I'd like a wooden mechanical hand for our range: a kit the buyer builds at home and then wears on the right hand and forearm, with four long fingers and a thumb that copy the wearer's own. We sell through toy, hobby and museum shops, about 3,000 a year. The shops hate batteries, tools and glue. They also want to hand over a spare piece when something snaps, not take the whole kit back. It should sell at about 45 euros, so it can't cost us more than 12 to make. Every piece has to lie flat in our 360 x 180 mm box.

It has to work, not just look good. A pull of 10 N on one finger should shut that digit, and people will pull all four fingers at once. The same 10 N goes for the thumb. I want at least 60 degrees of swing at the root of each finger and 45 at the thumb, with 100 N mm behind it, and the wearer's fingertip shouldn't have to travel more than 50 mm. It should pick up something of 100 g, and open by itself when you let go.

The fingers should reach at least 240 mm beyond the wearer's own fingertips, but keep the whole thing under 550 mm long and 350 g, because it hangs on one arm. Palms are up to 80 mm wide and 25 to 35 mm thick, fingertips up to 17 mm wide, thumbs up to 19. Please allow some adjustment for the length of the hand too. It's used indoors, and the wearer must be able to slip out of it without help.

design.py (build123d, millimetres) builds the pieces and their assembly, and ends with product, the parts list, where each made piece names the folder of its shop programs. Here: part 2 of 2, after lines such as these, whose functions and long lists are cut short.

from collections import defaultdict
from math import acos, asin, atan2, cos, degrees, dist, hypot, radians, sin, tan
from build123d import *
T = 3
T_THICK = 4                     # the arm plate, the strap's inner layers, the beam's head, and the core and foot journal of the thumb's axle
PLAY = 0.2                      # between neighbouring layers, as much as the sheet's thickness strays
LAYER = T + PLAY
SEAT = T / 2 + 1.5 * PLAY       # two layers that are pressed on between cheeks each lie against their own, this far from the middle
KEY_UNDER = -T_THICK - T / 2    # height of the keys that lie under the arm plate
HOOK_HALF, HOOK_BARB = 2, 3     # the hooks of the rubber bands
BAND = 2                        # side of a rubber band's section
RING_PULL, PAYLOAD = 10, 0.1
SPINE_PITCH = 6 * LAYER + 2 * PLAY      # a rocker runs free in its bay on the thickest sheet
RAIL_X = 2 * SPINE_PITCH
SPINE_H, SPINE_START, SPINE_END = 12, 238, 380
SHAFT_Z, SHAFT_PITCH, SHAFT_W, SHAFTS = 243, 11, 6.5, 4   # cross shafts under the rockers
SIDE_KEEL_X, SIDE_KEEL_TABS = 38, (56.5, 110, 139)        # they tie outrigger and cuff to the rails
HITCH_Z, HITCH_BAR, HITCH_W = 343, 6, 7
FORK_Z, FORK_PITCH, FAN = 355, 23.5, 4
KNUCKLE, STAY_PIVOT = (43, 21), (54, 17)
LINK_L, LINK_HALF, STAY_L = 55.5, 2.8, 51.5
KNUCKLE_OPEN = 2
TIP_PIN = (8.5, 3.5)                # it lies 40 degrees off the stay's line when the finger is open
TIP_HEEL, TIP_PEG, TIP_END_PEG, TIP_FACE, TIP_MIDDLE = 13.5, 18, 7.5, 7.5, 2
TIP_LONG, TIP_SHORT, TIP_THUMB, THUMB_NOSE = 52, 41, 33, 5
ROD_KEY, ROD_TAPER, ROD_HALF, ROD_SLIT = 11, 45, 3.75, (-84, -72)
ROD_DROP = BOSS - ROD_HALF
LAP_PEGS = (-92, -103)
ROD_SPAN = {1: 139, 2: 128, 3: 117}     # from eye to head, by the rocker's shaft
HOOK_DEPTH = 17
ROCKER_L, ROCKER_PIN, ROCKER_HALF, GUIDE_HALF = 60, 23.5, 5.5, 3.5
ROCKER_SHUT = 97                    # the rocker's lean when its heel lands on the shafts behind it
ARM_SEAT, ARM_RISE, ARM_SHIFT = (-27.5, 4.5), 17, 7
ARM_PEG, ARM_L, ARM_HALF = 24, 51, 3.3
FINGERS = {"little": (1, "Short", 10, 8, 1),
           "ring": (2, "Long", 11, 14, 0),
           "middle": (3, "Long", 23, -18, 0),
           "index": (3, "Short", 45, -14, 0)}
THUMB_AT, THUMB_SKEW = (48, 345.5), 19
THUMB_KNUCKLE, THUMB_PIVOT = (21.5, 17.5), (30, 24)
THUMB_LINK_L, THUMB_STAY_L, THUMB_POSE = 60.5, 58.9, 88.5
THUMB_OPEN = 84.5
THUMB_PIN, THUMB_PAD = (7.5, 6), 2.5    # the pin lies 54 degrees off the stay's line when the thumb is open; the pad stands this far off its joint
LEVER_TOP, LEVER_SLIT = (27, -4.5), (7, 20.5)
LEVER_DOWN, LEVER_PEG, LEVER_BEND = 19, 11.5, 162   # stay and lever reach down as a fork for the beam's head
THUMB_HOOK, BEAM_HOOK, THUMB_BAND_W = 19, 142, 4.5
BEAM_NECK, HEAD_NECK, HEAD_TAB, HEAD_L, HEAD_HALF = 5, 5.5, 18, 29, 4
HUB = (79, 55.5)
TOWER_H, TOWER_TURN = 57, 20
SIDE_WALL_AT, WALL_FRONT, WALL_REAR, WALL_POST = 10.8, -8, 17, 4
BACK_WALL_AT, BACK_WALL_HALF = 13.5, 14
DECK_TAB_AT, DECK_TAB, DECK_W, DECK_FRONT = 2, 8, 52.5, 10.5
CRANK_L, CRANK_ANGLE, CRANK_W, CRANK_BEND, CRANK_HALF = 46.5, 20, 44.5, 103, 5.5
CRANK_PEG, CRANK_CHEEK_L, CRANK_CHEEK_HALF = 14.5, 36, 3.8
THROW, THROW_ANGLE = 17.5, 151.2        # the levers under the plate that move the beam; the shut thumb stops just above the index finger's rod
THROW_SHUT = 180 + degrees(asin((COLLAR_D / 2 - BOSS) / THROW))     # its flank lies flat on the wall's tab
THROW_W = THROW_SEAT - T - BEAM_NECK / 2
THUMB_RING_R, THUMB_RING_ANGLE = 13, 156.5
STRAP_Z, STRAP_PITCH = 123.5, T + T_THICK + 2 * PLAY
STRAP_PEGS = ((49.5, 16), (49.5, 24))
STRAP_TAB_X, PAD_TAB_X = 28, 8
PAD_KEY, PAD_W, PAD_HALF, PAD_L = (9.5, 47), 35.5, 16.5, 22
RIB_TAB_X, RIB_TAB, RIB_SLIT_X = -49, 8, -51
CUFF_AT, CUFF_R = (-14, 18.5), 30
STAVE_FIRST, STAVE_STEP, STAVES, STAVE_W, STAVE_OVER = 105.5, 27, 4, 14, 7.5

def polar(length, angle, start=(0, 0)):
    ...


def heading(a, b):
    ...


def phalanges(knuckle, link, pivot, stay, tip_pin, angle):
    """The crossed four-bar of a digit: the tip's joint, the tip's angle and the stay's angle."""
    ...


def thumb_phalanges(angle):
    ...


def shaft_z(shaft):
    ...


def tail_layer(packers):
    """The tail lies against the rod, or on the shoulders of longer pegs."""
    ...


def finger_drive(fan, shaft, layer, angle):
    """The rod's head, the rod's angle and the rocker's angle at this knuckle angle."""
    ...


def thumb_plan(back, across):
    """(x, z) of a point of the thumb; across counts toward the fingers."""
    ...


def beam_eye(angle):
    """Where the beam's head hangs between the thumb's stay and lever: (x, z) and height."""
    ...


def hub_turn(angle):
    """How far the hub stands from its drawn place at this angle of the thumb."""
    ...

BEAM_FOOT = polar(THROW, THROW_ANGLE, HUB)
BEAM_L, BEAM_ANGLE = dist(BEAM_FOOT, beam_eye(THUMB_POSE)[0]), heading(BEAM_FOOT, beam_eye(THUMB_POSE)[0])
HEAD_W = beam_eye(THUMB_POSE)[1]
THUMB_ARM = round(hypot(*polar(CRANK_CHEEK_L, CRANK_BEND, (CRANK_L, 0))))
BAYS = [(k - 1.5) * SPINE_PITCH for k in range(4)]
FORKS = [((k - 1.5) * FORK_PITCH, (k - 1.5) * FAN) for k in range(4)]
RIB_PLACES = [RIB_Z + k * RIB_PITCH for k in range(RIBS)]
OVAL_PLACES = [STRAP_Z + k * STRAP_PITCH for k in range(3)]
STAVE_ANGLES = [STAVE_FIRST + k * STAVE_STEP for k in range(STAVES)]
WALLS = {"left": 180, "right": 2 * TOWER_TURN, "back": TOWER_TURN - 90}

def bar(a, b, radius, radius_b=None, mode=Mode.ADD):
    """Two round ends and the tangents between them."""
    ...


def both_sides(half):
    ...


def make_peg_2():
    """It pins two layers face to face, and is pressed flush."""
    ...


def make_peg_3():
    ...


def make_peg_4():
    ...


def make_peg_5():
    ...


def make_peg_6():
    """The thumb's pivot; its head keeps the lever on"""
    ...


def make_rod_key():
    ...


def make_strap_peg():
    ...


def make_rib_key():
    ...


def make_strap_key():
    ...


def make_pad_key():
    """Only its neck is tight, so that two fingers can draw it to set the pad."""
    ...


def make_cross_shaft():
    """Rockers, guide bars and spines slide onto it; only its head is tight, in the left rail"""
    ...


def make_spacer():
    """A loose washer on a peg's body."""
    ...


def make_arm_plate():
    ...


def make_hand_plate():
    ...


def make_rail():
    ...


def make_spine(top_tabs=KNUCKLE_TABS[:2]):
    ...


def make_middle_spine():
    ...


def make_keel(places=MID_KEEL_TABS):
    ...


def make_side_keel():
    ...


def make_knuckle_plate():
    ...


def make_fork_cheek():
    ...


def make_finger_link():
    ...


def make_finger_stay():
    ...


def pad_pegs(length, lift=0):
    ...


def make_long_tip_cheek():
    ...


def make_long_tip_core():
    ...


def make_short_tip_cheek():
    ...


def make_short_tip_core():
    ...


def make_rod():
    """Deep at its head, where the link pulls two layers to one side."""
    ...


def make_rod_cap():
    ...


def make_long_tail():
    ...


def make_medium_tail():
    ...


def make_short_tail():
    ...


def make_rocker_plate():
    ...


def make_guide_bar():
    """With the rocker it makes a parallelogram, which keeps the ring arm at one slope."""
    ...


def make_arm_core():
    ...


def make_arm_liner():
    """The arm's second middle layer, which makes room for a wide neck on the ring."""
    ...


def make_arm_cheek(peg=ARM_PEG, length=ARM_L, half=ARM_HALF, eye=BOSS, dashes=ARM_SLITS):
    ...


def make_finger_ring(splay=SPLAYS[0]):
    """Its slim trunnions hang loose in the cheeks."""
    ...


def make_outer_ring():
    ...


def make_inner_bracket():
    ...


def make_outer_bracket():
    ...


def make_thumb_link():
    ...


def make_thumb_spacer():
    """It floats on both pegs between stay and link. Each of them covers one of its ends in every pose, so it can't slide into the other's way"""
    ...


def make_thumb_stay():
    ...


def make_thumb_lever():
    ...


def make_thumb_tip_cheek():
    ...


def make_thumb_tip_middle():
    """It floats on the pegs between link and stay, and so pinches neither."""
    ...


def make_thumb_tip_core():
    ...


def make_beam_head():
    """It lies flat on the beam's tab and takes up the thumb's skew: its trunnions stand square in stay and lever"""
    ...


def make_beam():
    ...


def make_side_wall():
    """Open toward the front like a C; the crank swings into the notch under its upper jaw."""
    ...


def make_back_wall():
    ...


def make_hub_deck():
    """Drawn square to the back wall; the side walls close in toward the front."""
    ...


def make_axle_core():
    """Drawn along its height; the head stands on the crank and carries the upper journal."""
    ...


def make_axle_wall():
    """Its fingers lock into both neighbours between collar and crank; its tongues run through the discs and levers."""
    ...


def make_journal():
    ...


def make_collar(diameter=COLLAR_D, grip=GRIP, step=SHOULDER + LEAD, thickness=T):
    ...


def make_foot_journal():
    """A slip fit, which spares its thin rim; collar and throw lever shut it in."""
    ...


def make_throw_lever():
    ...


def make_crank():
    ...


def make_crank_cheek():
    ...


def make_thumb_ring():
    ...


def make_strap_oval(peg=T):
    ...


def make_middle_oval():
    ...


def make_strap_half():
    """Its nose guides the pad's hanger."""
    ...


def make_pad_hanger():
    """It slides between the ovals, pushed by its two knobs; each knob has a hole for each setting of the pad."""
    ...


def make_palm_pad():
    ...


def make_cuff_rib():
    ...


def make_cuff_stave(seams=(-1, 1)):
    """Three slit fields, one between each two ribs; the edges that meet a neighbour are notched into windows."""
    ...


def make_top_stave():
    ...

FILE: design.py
# ---- Rubber bands (bought), stretched as they lie on their hooks; a hitch is drawn as two turns and a collar
def band_loop(start, end, start_r, end_r):
    bar(start, end, start_r + BAND, end_r + BAND)
    bar(start, end, start_r, end_r, mode=Mode.SUBTRACT)


def make_finger_band(across, along):
    """Hitched round the knuckle plate's bar at the origin; its loop runs to the hook at (across, along)."""
    knot = -HITCH_BAR / 2 - BAND    # behind the bar
    with BuildPart() as part:
        for x in (-0.7 * BAND, 0.7 * BAND):
            with BuildSketch(Plane.YZ.offset(x)):
                RectangleRounded(HITCH_BAR + 2 * BAND, T + 2 * BAND, BAND + 0.3)
                RectangleRounded(HITCH_BAR, T, 0.3, mode=Mode.SUBTRACT)
            extrude(amount=BAND / 2, both=True)
        with BuildSketch(Plane.XZ.offset(-knot + BAND / 2 - 0.3)):
            RectangleRounded(HITCH_W - 0.4, 2.6 * BAND, BAND)
        extrude(amount=BAND / 2, both=True)
        with BuildSketch():
            band_loop((0, knot - BAND), (across, along), 0.2, HOOK_HALF + 0.3)
        extrude(amount=BAND / 2, both=True)
    return part.part


def make_thumb_band(length):
    with BuildPart() as part:
        with BuildSketch():
            band_loop((0, 0), (length, 0), HOOK_HALF + 0.3, HOOK_HALF + 0.3)
        extrude(amount=BAND / 2, both=True)
    return part.part


# ---- The kit, put together step by step
FLAT = Plane.XZ.location                                            # x, z; layers rise out of the palm
EDGEWISE = Plane((0, 0, 0), x_dir=(0, 0, 1), z_dir=(1, 0, 0)).location  # z, height; layers toward the thumb
CROSSWISE = Plane((0, 0, 0), x_dir=(1, 0, 0), z_dir=(0, 0, -1)).location  # x, height
THROUGH = Plane.ZX.location                                         # a peg through the layers
UPRIGHT = Rot(90, 0, 0)                                             # a piece on edge in a flat plane
OUT, IN, RIGHT, LEFT, FORWARD, BACK = (0, -1, 0), (0, 1, 0), (1, 0, 0), (-1, 0, 0), (0, 0, 1), (0, 0, -1)

places, bodies, joins, order = defaultdict(list), defaultdict(list), [], []
joints, loops, stops, springs, bands, tools = [], [], [], [], {}, []


def at(plane, point=(0, 0), angle=0, layer=0):
    return plane * Pos(*point, layer * LAYER) * Rot(0, 0, angle)


def flat(point=(0, 0), height=0, angle=0):
    return FLAT * Pos(*point, height) * Rot(0, 0, angle)


def spot(place):
    return [round(v, 4) for v in place.position]


def normal(place, sign=1):
    return [round(sign * v, 6) for v in Plane(place).z_dir]


def put(steps, piece, body, place, way=None, tight=(), travel=30):
    """Adds a copy to its body and to the order; it is pressed onto the copies in tight."""
    places[piece].append(place)
    name = f"{piece}-{len(places[piece])}"
    bodies[body].append(name)
    joins.extend([name, other, "press"] for other in tight)
    steps.append({"put": [name], **({"from": list(way), "travel": travel} if way else {})})
    return name


def fit(group, steps, way, travel, into=order):
    into.extend([{"group": group, "steps": steps}, {"put": ["@" + group], "from": list(way), "travel": travel}])


def reroute(step, *moves):
    """The step's way out of its place, as moves (direction, length)."""
    del step["from"], step["travel"]
    step["path"] = [[length * v for v in way] for way, length in moves]


def hinge(name, on, moves, place, **more):
    joints.append({"name": name, "type": "hinge", "on": on, "moves": moves, "at": spot(place), "axis": normal(place), **more})


def hook_band(piece, span, place, ends):
    bands[piece] = span
    name = put([], piece, "frame", place)
    springs.append({"copy": name, "from": ends[0], "to": ends[1]})
    return name


def key_place(point, z):
    """A key along the arm, with its head on the front of the sheet at z."""
    return at(Pos(0, 0, z + T / 2) * CROSSWISE, point) * THROUGH * Rot(0, 0, 180)


def finger_layout(name):
    """The finger's fanned plane, the place of its rod's head, and its rocker's lean as drawn and when open."""
    (shaft, _, angle, _, packers), (x, fan) = FINGERS[name], FORKS[list(FINGERS).index(name)]
    plane = Pos(x, 0, FORK_Z) * Rot(0, fan, 0) * EDGEWISE
    head, rod_angle, lean = finger_drive(fan, shaft, tail_layer(packers), angle)
    return plane, at(plane, head, rod_angle), lean, finger_drive(fan, shaft, tail_layer(packers), KNUCKLE_OPEN)[2]


def build_rocker(name, steps, shafts):
    """Rocker, guide bars, ring arm and the rod's tail go onto the shafts one layer at a time."""
    k = list(FINGERS).index(name)
    (shaft, _, _, tilt, packers), (_, pull, lean, open_lean) = FINGERS[name], finger_layout(name)
    rod, rocker, guide, arm, ring = [f"{name} {b}" for b in ("rod", "rocker", "guide", "arm", "ring")]
    bay, outward = Pos(BAYS[k], 0, 0) * EDGEWISE, 1 if BAYS[k] > 0 else -1
    lever, strut = at(bay, (shaft_z(shaft), SHAFT_W), lean), at(bay, (shaft_z(shaft - 1), SHAFT_W), lean)
    top = at(lever, (ROCKER_L, 0), -lean)
    thread = lambda piece, body, place, tight=(): put(steps, piece, body, place, RIGHT, tight, 2 * RAIL_X + 10)

    # the ring's arm, with its liner on the side away from the hand's middle
    spread, aside = top * Pos(0, 0, outward * SEAT), []
    reach = at(spread, ARM_SEAT, 180 - ARM_RISE)
    cheek = put(aside, "Arm cheek", arm, at(reach, layer=-1.5))
    pegs = [put(aside, "Peg 4", arm, at(reach, (s, 0)) * THROUGH, RIGHT, [cheek]) for s in (0, ARM_PEG)]
    for side in (-1, 1):
        put(aside, "Arm liner" if side == outward else "Arm core", arm, spread * Pos(0, 0, side * SEAT), RIGHT, pegs)
    eye = at(reach, (ARM_L, 0), ARM_RISE - tilt)
    put(aside, "Finger ring" if k in (1, 2) else "Outer ring", ring, eye * Rot(90 * outward, 0, 0), RIGHT)
    put(aside, "Arm cheek", arm, at(reach, layer=1.5), RIGHT, pegs)

    plate = thread("Rocker plate", rocker, at(lever, layer=-2))
    pegs = [thread("Peg 5", rocker, at(lever, (s, 0), 90) * THROUGH, [plate]) for s in (ROCKER_PIN, ROCKER_L)]
    pin = thread("Peg 3", guide, at(strut, (ROCKER_L, 0)) * THROUGH, [thread("Guide bar", guide, at(strut, layer=-1))])
    for side in (-1, 1):
        if side > 0:
            tail = thread(("Long tail", "Medium tail", "Short tail")[shaft - 1], rod, at(pull, layer=tail_layer(packers)))
            fit(arm, aside, RIGHT, 30, steps)
        if side == outward:     # it takes the side thrust of the fanned rod
            thread("Spacer", rocker, at(lever, (ROCKER_PIN, 0), layer=side))
        thread("Spacer", rocker, at(lever, (ROCKER_L, 0), layer=side))
    thread("Guide bar", guide, at(strut, layer=1), [pin])
    thread("Rocker plate", rocker, at(lever, layer=2), pegs)

    opened, shut = round(open_lean - lean, 1), round(ROCKER_SHUT - lean, 1)
    hinge(f"{name} pull", "frame", rocker, lever, range=[opened, shut], holds_by="hand")
    hinge(f"{name} arm", rocker, arm, top)
    hinge(f"{name} guide", "frame", guide, strut)
    hinge(f"{name} ring", arm, ring, eye, slack=True)
    joints.append({"name": f"{name} rod", "type": "turn-slide", "on": rocker, "moves": rod,     # the fanned rod's wide eye rocks and creeps on the rocker's peg
                   "at": spot(at(pull, (-ROD_SPAN[shaft], 0), layer=tail_layer(packers))), "axis": RIGHT})
    loops.append({"between": [guide, arm], "at": spot(at(strut, (ROCKER_L, 0))), "axis": RIGHT})
    stops.append({"joint": f"{name} pull", "at": shut, "between": [plate, shafts[max(shaft - 2, 0)]]})
    return tail


def build_frame():
    plate = put(order, "Arm plate", "frame", flat(height=-T_THICK / 2))
    put(order, "Keel", "frame", EDGEWISE * Pos(0, -T_THICK, 0), IN, [plate])
    for x in (-SIDE_KEEL_X, SIDE_KEEL_X):
        put(order, "Side keel", "frame", EDGEWISE * Pos(0, -T_THICK, x), IN, [plate])

    # The rockers are stacked in the open, on the left rail with its shafts standing up; a spine or the right rail closes each bay.
    steps, tails = [], []
    walls = [put(steps, "Rail", "frame", EDGEWISE * Pos(0, 0, -RAIL_X))]
    shafts = [put(steps, "Cross shaft", "frame", at(EDGEWISE, (shaft_z(k), SHAFT_W)) * THROUGH, LEFT, walls, 100) for k in range(SHAFTS)]
    for name, x, wall in zip(FINGERS, BAYS, ("Spine", "Middle spine", "Spine", "Rail")):
        tails.append(build_rocker(name, steps, shafts))
        walls.append(put(steps, wall, "frame", EDGEWISE * Pos(0, 0, x + SPINE_PITCH / 2), RIGHT, travel=2 * RAIL_X))
    fit("rockers", steps, OUT, 130)
    rails = walls[0], walls[-1]
    joins.extend([rail, plate, "press"] for rail in rails)
    put(order, "Hand plate", "frame", flat(height=-T / 2), IN, walls)
    return plate, rails, put(order, "Knuckle plate", "frame", flat(height=SPINE_H + T / 2), OUT, walls, 110), tails


def build_finger(name, knuckle_plate, tail):
    k = list(FINGERS).index(name)
    (_, size, angle, _, packers), (plane, pull, lean, open_lean) = FINGERS[name], finger_layout(name)
    link, stay, tip, rod = [f"{name} {b}" for b in ("link", "stay", "tip", "rod")]
    right, left, steps = normal(plane), normal(plane, -1), []
    joint, tip_angle, stay_angle = phalanges(KNUCKLE, LINK_L, STAY_PIVOT, STAY_L, TIP_PIN, angle)

    # the tip, round its two links
    pad, length = at(plane, joint, tip_angle, -0.5), {"Long": TIP_LONG, "Short": TIP_SHORT}[size]
    cheek = put(steps, f"{size} tip cheek", tip, at(pad, layer=-1.5))
    pegs = [put(steps, "Peg 4", tip, at(pad, p) * THROUGH, right, [cheek]) for p in ((0, 0), TIP_PIN, *pad_pegs(length))]
    for side in (-1, 1):
        put(steps, f"{size} tip core", tip, pad * Pos(0, 0, side * SEAT), right, pegs[2:])
    first = put(steps, "Finger link", link, at(plane, KNUCKLE, angle, -1), right)
    put(steps, "Finger stay", stay, at(plane, STAY_PIVOT, stay_angle), right)
    put(steps, f"{size} tip cheek", tip, at(pad, layer=1.5), right, pegs)

    # the knuckle fork
    half = []
    cheeks = [put(half, "Fork cheek", "frame", at(plane, layer=-2))]
    fork = [put(half, "Peg 5", "frame", at(plane, p, KNUCKLE_OPEN + 90) * THROUGH, right, cheeks) for p in (KNUCKLE, STAY_PIVOT)]
    fit(f"{name} fork", half, left, 30, steps)
    for point, n in ((KNUCKLE, 0), (KNUCKLE, 1), (STAY_PIVOT, 1)):
        put(steps, "Spacer", "frame", at(plane, point, layer=n), right)
    cheeks.append(put(steps, "Fork cheek", "frame", at(plane, layer=2), right, fork))
    joins.extend([cheek, knuckle_plate, "press"] for cheek in cheeks)
    fit(f"{name} finger", steps, OUT, 130)

    # the rod, with all its pegs, goes into link and tail from the side
    steps = []
    shank = put(steps, "Rod", rod, at(pull, layer=1))
    head = [put(steps, piece, rod, at(pull, (s, 0), layer=-0.5) * THROUGH, left, [shank]) for piece, s in (("Peg 4", 0), ("Rod key", -ROD_KEY))]
    put(steps, "Spacer", rod, pull, left)
    for s in LAP_PEGS:
        peg = put(steps, f"Peg {2 + packers}", rod, at(pull, (s, -ROD_DROP), layer=(1 + tail_layer(packers)) / 2) * THROUGH, left, [shank])
        joins.append([peg, tail, "press"])
        if packers:
            put(steps, "Spacer", rod, at(pull, (s, -ROD_DROP)), left)
    fit(rod, steps, right, 10)
    reroute(order[-1], (right, 10), (OUT, 8), (right, 3), (Plane(plane).x_dir, 25), (OUT, 130))
    put(order, "Rod cap", rod, at(pull, layer=-2), left, head)
    reroute(order[-1], (left, 7), (OUT, 130))

    hinge(f"{name} knuckle", "frame", link, at(plane, KNUCKLE, layer=-1))
    hinge(f"{name} tip", link, tip, at(pad, layer=-0.5))
    hinge(f"{name} stay", "frame", stay, at(plane, STAY_PIVOT))
    loops.extend([{"between": [link, rod], "at": spot(at(pull, layer=-1)), "axis": right},
                  {"between": [stay, tip], "at": spot(at(pad, TIP_PIN, layer=0.5)), "axis": right}])
    stops.append({"joint": f"{name} pull", "at": round(open_lean - lean, 1), "between": [first, fork[1]]})

    hitch = flat((BAYS[k], HITCH_Z), SPINE_H + T / 2)
    post = at(pull, (LAP_PEGS[0], -HOOK_DEPTH), layer=tail_layer(packers)).position
    return hook_band(f"{name.capitalize()} band", (post.X - BAYS[k], post.Z - HITCH_Z), hitch, [["frame", spot(hitch)], [rod, [post.X, hitch.position.Y, post.Z]]])


def build_thumb(knuckle_plate):
    plane, steps = flat(THUMB_AT, 0, THUMB_SKEW - 90) * UPRIGHT, []
    left, right = normal(plane), normal(plane, -1)
    joint, tip_angle, stay_angle = thumb_phalanges(THUMB_POSE)
    pad, lever = at(plane, joint, tip_angle), at(plane, THUMB_PIVOT, stay_angle)

    # It is stacked on its pivot from the outside inward: lever and stay close round the outer bracket and the beam's head.
    pivot = put(steps, "Peg 6", "frame", at(plane, THUMB_PIVOT, THUMB_OPEN - 90, -0.5) * THROUGH)
    prong = put(steps, "Thumb lever", "thumb lever", at(lever, layer=-3), left)
    pegs = [put(steps, "Peg 3", "thumb lever", at(lever, p, turn, -2) * THROUGH, left, [prong])
            for p, turn in ((LEVER_TOP, 0), (polar(LEVER_PEG, LEVER_BEND), LEVER_BEND + 90))]
    put(steps, "Spacer", "thumb lever", at(lever, LEVER_TOP, layer=-2), left)
    brackets = [put(steps, "Outer bracket", "frame", at(plane, layer=-2), left, [pivot])]
    knuckle = put(steps, "Peg 5", "frame", at(plane, THUMB_KNUCKLE, THUMB_OPEN - 90) * THROUGH, left, brackets)
    eye = flat(beam_eye(THUMB_POSE)[0], HEAD_W, THUMB_SKEW - 90)
    head = put(steps, "Beam head", "beam", eye, left)
    put(steps, "Thumb stay", "thumb lever", at(lever, layer=-1), left, pegs)
    put(steps, "Thumb spacer", "frame", at(plane, THUMB_KNUCKLE, heading(THUMB_KNUCKLE, THUMB_PIVOT)), left)

    # the tip, round stay and link
    half = []
    cheek = put(half, "Thumb tip cheek", "thumb tip", at(pad, layer=-2))
    pegs = [put(half, "Peg 5", "thumb tip", at(pad, p) * THROUGH, left, [cheek]) for p in ((0, 0), THUMB_PIN, *pad_pegs(TIP_THUMB, THUMB_PAD))]
    put(half, "Thumb tip core", "thumb tip", pad * Pos(0, 0, -LAYER - PLAY), left, pegs[2:])
    fit("thumb tip", half, right, 30, steps)
    put(steps, "Thumb tip middle", "thumb tip", pad, left)
    put(steps, "Thumb tip core", "thumb tip", pad * Pos(0, 0, LAYER + PLAY), left, pegs[2:])
    link = put(steps, "Thumb link", "thumb link", at(plane, THUMB_KNUCKLE, THUMB_POSE, 1), left)
    put(steps, "Thumb tip cheek", "thumb tip", at(pad, layer=2), left, pegs)
    brackets.append(put(steps, "Inner bracket", "frame", at(plane, layer=2), left, [knuckle, pivot]))
    joins.extend([bracket, knuckle_plate, "press"] for bracket in brackets)
    fit("thumb", steps, OUT, 130)

    tools.append({"on": cheek, "at": spot(at(pad, (TIP_THUMB - TIP_END_PEG, THUMB_NOSE + THUMB_PAD))), "payload_kg": PAYLOAD})
    hinge("thumb base", "frame", "thumb lever", at(lever, layer=-1))
    hinge("thumb link", "frame", "thumb link", at(plane, THUMB_KNUCKLE, layer=1))
    hinge("thumb tip", "thumb link", "thumb tip", at(pad, layer=1))
    loops.append({"between": ["thumb lever", "thumb tip"], "at": spot(at(pad, THUMB_PIN, layer=-1)), "axis": left})
    loops.append({"between": ["beam", "thumb lever"], "type": "ball", "at": spot(eye)})     # both ends of the beam rock by a degree within their play
    stops.append({"joint": "thumb pull", "at": round(hub_turn(THUMB_OPEN), 1), "between": [link, pivot]})
    return head


def build_hub(plate, head):
    hub = lambda height: flat(HUB, height, CRANK_ANGLE)
    wall = lambda side, distance: flat(polar(distance, WALLS[side], HUB), 0, WALLS[side] + (-90 if side == "right" else 90)) * UPRIGHT
    toward = lambda angle: [cos(radians(angle)), 0, sin(radians(angle))]
    steps, leg = [], at(hub(CRANK_W), (CRANK_L, 0), CRANK_BEND)
    cheek = put(steps, "Crank cheek", "hub", at(leg, layer=-1.5))
    pegs = [put(steps, "Peg 4", "hub", at(leg, (s, 0)) * THROUGH, OUT, [cheek]) for s in (0, CRANK_PEG)]
    cranks = [put(steps, "Crank", "hub", hub(CRANK_W + side * SEAT), OUT, pegs) for side in (-1, 1)]
    eye = at(leg, (CRANK_CHEEK_L, 0), THUMB_RING_ANGLE - CRANK_ANGLE - CRANK_BEND)
    put(steps, "Thumb ring", "thumb ring", eye * UPRIGHT, OUT)
    put(steps, "Crank cheek", "hub", at(leg, layer=1.5), OUT, pegs)

    # The axle's box is closed first, and goes into the cranks from below. Its fingers are snug too, but only the tongues count as joins
    box, sides = [], []
    for turn in (0, 90, 180, 270):
        place = at(hub(0), angle=turn) * Pos(0, (T_THICK + T) / 2, 0) * THROUGH
        sides.append(put(box, "Axle wall", "hub", place, normal(place) if sides else None))
    put(box, "Collar", "hub", hub(PLAY + T / 2), IN, sides)
    joins.extend([side, crank, "press"] for side in sides for crank in cranks)
    fit("axle", box, IN, 20, steps)
    core = put(steps, "Axle core", "hub", hub(0) * THROUGH, OUT, cranks)
    put(steps, "Foot journal", "hub", hub(-T_THICK / 2), IN)
    put(steps, "Journal", "hub", hub(DECK_W), OUT, [core])

    # the tower closes round it
    deck = put(steps, "Hub deck", "frame", flat(HUB, DECK_W, TOWER_TURN), OUT)
    walls = [put(steps, "Side wall", "frame", wall("right", SIDE_WALL_AT), toward(WALLS["right"]), [deck])]
    reroute(steps[-1], (toward(WALLS["right"]), LAYER), (toward(WALLS["right"] - 90), 40))
    walls.append(put(steps, "Side wall", "frame", wall("left", SIDE_WALL_AT), toward(WALLS["left"]), [deck]))
    walls.append(put(steps, "Back wall", "frame", wall("back", BACK_WALL_AT), toward(WALLS["back"]), [deck]))
    joins.extend([w, plate, "press"] for w in walls)
    fit("tower", steps, OUT, 80)
    throw = put(order, "Throw lever", "hub", hub(THROW_W + (BEAM_NECK + T) / 2), IN, sides)
    put(order, "Beam", "beam", flat(BEAM_FOOT, THROW_W, BEAM_ANGLE) * UPRIGHT, IN, [head])
    put(order, "Throw lever", "hub", hub(THROW_W - (BEAM_NECK + T) / 2), IN, sides)

    opened, shut = round(hub_turn(THUMB_OPEN), 1), round(THROW_SHUT - THROW_ANGLE, 1)
    hinge("thumb pull", "frame", "hub", hub(-T / 2), range=[opened, shut], holds_by="hand")
    hinge("thumb ring", "hub", "thumb ring", eye, slack=True)
    hinge("beam", "hub", "beam", flat(BEAM_FOOT, THROW_W), type="ball")
    stops.append({"joint": "thumb pull", "at": shut, "between": [throw, walls[1]]})
    front, rear = thumb_plan(THUMB_HOOK, 2 * LAYER), polar(BEAM_HOOK, BEAM_ANGLE, BEAM_FOOT)
    return hook_band("Thumb band", dist(front, rear), flat(front, THUMB_BAND_W, heading(front, rear)),
                     [["frame", spot(flat(front, THUMB_BAND_W))], ["beam", spot(flat(rear, THUMB_BAND_W))]])


def build_strap(plate, rails):
    steps, across = [], lambda z: Pos(0, 0, z) * CROSSWISE
    ovals = [put(steps, "Strap oval", "frame", across(OVAL_PLACES[0]))]
    peg = lambda point: put(steps, "Strap peg", "frame", at(across(OVAL_PLACES[1]), point, 90) * THROUGH, FORWARD, ovals)
    sides = {side: [peg((side * x, w)) for x, w in STRAP_PEGS] for side in (-1, 1)}
    hangers = []
    for z, oval in zip(OVAL_PLACES[1:], ("Middle oval", "Strap oval")):
        for side, pegs in sides.items():
            put(steps, "Strap half", "frame", across(z - STRAP_PITCH / 2) * Rot(0, 90 - 90 * side, 0), FORWARD, pegs)
        hangers.append(put(steps, "Pad hanger", "frame", across(z - STRAP_PITCH / 2), FORWARD))
        ovals.append(put(steps, oval, "frame", across(z), FORWARD, sides[-1] + sides[1]))
    for point in both_sides([PAD_KEY]):
        put(steps, "Pad key", "frame", key_place(point, OVAL_PLACES[-1]), FORWARD, ovals[-1:])
    put(steps, "Palm pad", "frame", flat((0, OVAL_PLACES[1]), PAD_W), IN, hangers)
    reroute(steps[-1], (IN, 10), (BACK, 40))
    joins.extend([oval, seat, "press"] for oval in ovals for seat in (plate, *rails))
    fit("strap", steps, OUT, 110)
    for side in (-1, 1):
        put(order, "Strap key", "frame", key_place((side * STRAP_TAB_X, KEY_UNDER), OVAL_PLACES[-1]), FORWARD, ovals)


def build_cuff(plate):
    ribs = [put(order, "Cuff rib", "frame", Pos(0, 0, z) * CROSSWISE, OUT, [plate], 70) for z in RIB_PLACES]
    for z, rib in zip(RIB_PLACES, ribs):
        put(order, "Rib key", "frame", key_place((RIB_TAB_X, KEY_UNDER), z), FORWARD, [rib], 10)
    for angle in reversed(STAVE_ANGLES):
        x, w = polar(CUFF_R + T / 2, angle, CUFF_AT)
        seat = Plane((x, -w, 0), x_dir=(sin(radians(angle)), cos(radians(angle)), 0), z_dir=(cos(radians(angle)), -sin(radians(angle)), 0)).location
        put(order, "Top stave" if angle == STAVE_FIRST else "Cuff stave", "frame", seat, IN, ribs)
        reroute(order[-1], (normal(seat, -1), 5), (BACK, 130))


def grip(share, *digits):
    """These digits, this share of the way from open to shut."""
    ranges = {joint["name"]: joint.get("range") for joint in joints}
    return {name: round((1 - share) * ranges[name][0] + share * ranges[name][1], 1) for name in [f"{digit} pull" for digit in digits]}


if __name__ == "__main__":
    arm_plate, rails, knuckle_plate, tails = build_frame()
    hooked = [build_finger(name, knuckle_plate, tail) for name, tail in zip(FINGERS, tails)]
    build_strap(arm_plate, rails)
    hooked.append(build_hub(arm_plate, build_thumb(knuckle_plate)))
    build_cuff(arm_plate)
    order.extend({"put": [band], "in_place": "tied"} for band in hooked)    # the thumb's band is only stretched over two hooks

    def copies(piece, shape):
        return [place * shape for place in places[piece]]

    assembly = Compound(children=[
        *copies("Arm plate", make_arm_plate()),  # Arm plate
        *copies("Keel", make_keel()),  # Keel
        *copies("Side keel", make_side_keel()),  # Side keel
        *copies("Rail", make_rail()),  # Rail
        *copies("Hand plate", make_hand_plate()),  # Hand plate
        *copies("Spine", make_spine()),  # Spine
        *copies("Middle spine", make_middle_spine()),  # Middle spine
        *copies("Knuckle plate", make_knuckle_plate()),  # Knuckle plate
        *copies("Short tip cheek", make_short_tip_cheek()),  # Short tip cheek
        *copies("Peg 4", make_peg_4()),  # Peg 4
        *copies("Short tip core", make_short_tip_core()),  # Short tip core
        *copies("Finger link", make_finger_link()),  # Finger link
        *copies("Finger stay", make_finger_stay()),  # Finger stay
        *copies("Peg 5", make_peg_5()),  # Peg 5
        *copies("Spacer", make_spacer()),  # Spacer
        *copies("Fork cheek", make_fork_cheek()),  # Fork cheek
        *copies("Rod cap", make_rod_cap()),  # Rod cap
        *copies("Rod key", make_rod_key()),  # Rod key
        *copies("Rod", make_rod()),  # Rod
        *copies("Peg 3", make_peg_3()),  # Peg 3
        *copies("Long tail", make_long_tail()),  # Long tail
        *copies("Rocker plate", make_rocker_plate()),  # Rocker plate
        *copies("Arm core", make_arm_core()),  # Arm core
        *copies("Arm liner", make_arm_liner()),  # Arm liner
        *copies("Guide bar", make_guide_bar()),  # Guide bar
        *copies("Arm cheek", make_arm_cheek()),  # Arm cheek
        *copies("Finger ring", make_finger_ring()),  # Finger ring
        *copies("Outer ring", make_outer_ring()),  # Outer ring
        *copies("Little band", make_finger_band(*bands["Little band"])),  # Little band
        *copies("Long tip cheek", make_long_tip_cheek()),  # Long tip cheek
        *copies("Long tip core", make_long_tip_core()),  # Long tip core
        *copies("Peg 2", make_peg_2()),  # Peg 2
        *copies("Short tail", make_short_tail()),  # Short tail
        *copies("Middle band", make_finger_band(*bands["Middle band"])),  # Middle band
        *copies("Medium tail", make_medium_tail()),  # Medium tail
        *copies("Ring band", make_finger_band(*bands["Ring band"])),  # Ring band
        *copies("Index band", make_finger_band(*bands["Index band"])),  # Index band
        *copies("Cross shaft", make_cross_shaft()),  # Cross shaft
        *copies("Strap oval", make_strap_oval()),  # Strap oval
        *copies("Middle oval", make_middle_oval()),  # Middle oval
        *copies("Strap peg", make_strap_peg()),  # Strap peg
        *copies("Strap half", make_strap_half()),  # Strap half
        *copies("Pad hanger", make_pad_hanger()),  # Pad hanger
        *copies("Palm pad", make_palm_pad()),  # Palm pad
        *copies("Pad key", make_pad_key()),  # Pad key
        *copies("Strap key", make_strap_key()),  # Strap key
        *copies("Thumb tip cheek", make_thumb_tip_cheek()),  # Thumb tip cheek
        *copies("Thumb link", make_thumb_link()),  # Thumb link
        *copies("Thumb tip core", make_thumb_tip_core()),  # Thumb tip core
        *copies("Thumb tip middle", make_thumb_tip_middle()),  # Thumb tip middle
        *copies("Thumb stay", make_thumb_stay()),  # Thumb stay
        *copies("Thumb spacer", make_thumb_spacer()),  # Thumb spacer
        *copies("Peg 6", make_peg_6()),  # Peg 6
        *copies("Inner bracket", make_inner_bracket()),  # Inner bracket
        *copies("Outer bracket", make_outer_bracket()),  # Outer bracket
        *copies("Thumb lever", make_thumb_lever()),  # Thumb lever
        *copies("Crank", make_crank()),  # Crank
        *copies("Crank cheek", make_crank_cheek()),  # Crank cheek
        *copies("Thumb ring", make_thumb_ring()),  # Thumb ring
        *copies("Axle wall", make_axle_wall()),  # Axle wall
        *copies("Collar", make_collar()),  # Collar
        *copies("Axle core", make_axle_core()),  # Axle core
        *copies("Foot journal", make_foot_journal()),  # Foot journal
        *copies("Journal", make_journal()),  # Journal
        *copies("Hub deck", make_hub_deck()),  # Hub deck
        *copies("Side wall", make_side_wall()),  # Side wall
        *copies("Back wall", make_back_wall()),  # Back wall
        *copies("Throw lever", make_throw_lever()),  # Throw lever
        *copies("Beam", make_beam()),  # Beam
        *copies("Beam head", make_beam_head()),  # Beam head
        *copies("Thumb band", make_thumb_band(bands["Thumb band"])),  # Thumb band
        *copies("Cuff rib", make_cuff_rib()),  # Cuff rib
        *copies("Rib key", make_rib_key()),  # Rib key
        *copies("Cuff stave", make_cuff_stave()),  # Cuff stave
        *copies("Top stave", make_top_stave()),  # Top stave
    ])

    product = {
        "name": "Wearable mechanical hand kit",
        "yearly": 3000,
        # With something in the grip, pegs, rods and the beam's head reach the plywood's 65 MPa at 40 to 50 N on a ring; an empty hand shuts on the stops of rockers and hub.
        # There are no motors, boards or cables: the wearer's fingers shut each digit, and a rubber band, stretched by 30 to 40% when open, returns it.
        "pieces": {piece: {"bought": f"rubber band, free diameter {60 if piece == 'Thumb band' else 25}, section {BAND} x {BAND}", "material": "rubber NR", "finish": "#f5a80c rubber"}
                   if piece in bands else {"folder": piece.lower().replace(" ", "_"), "material": "plywood", "finish": "plywood"} for piece in places},
        "bodies": bodies, "joins": joins, "joints": joints, "loops": loops, "stops": stops, "springs": springs, "order": order,
        "stands": False,     # it is worn on the arm
        "tools": tools,
        "spec": {"grams": 290,
                 "work": [{"drive": f"{name} pull", "by": "finger", "out": f"{name} knuckle", "travel": 60, "newtons": 100} for name in FINGERS]
                 + [{"drive": "thumb pull", "by": "finger", "out": "thumb base", "travel": 45, "newtons": 100}],      # N mm at the digit's root
                 "loads": [{"joint": f"{name} pull", "newton_metres": RING_PULL * arm / 1000} for name, arm in (("little", ROCKER_L), ("thumb", THUMB_ARM))]},   # the other fingers bear the same
        "show": [{"move": grip(0, *FINGERS, "thumb"), "seconds": 0.7},
                 *[{"move": grip(0.95, name), "seconds": 0.4} for name in FINGERS],
                 {"move": grip(0, *FINGERS), "seconds": 0.6},
                 {"move": grip(0.95, "thumb"), "seconds": 0.6},
                 {"move": grip(0, "thumb"), "seconds": 0.5},
                 {"move": {**grip(0.9, *FINGERS), **grip(0.7, "thumb")}, "seconds": 1.1},
                 {"move": grip(0, *FINGERS, "thumb"), "seconds": 0.8},
                 {"move": {f"{name} pull": 0 for name in (*FINGERS, "thumb")}, "seconds": 0.5}],
    }
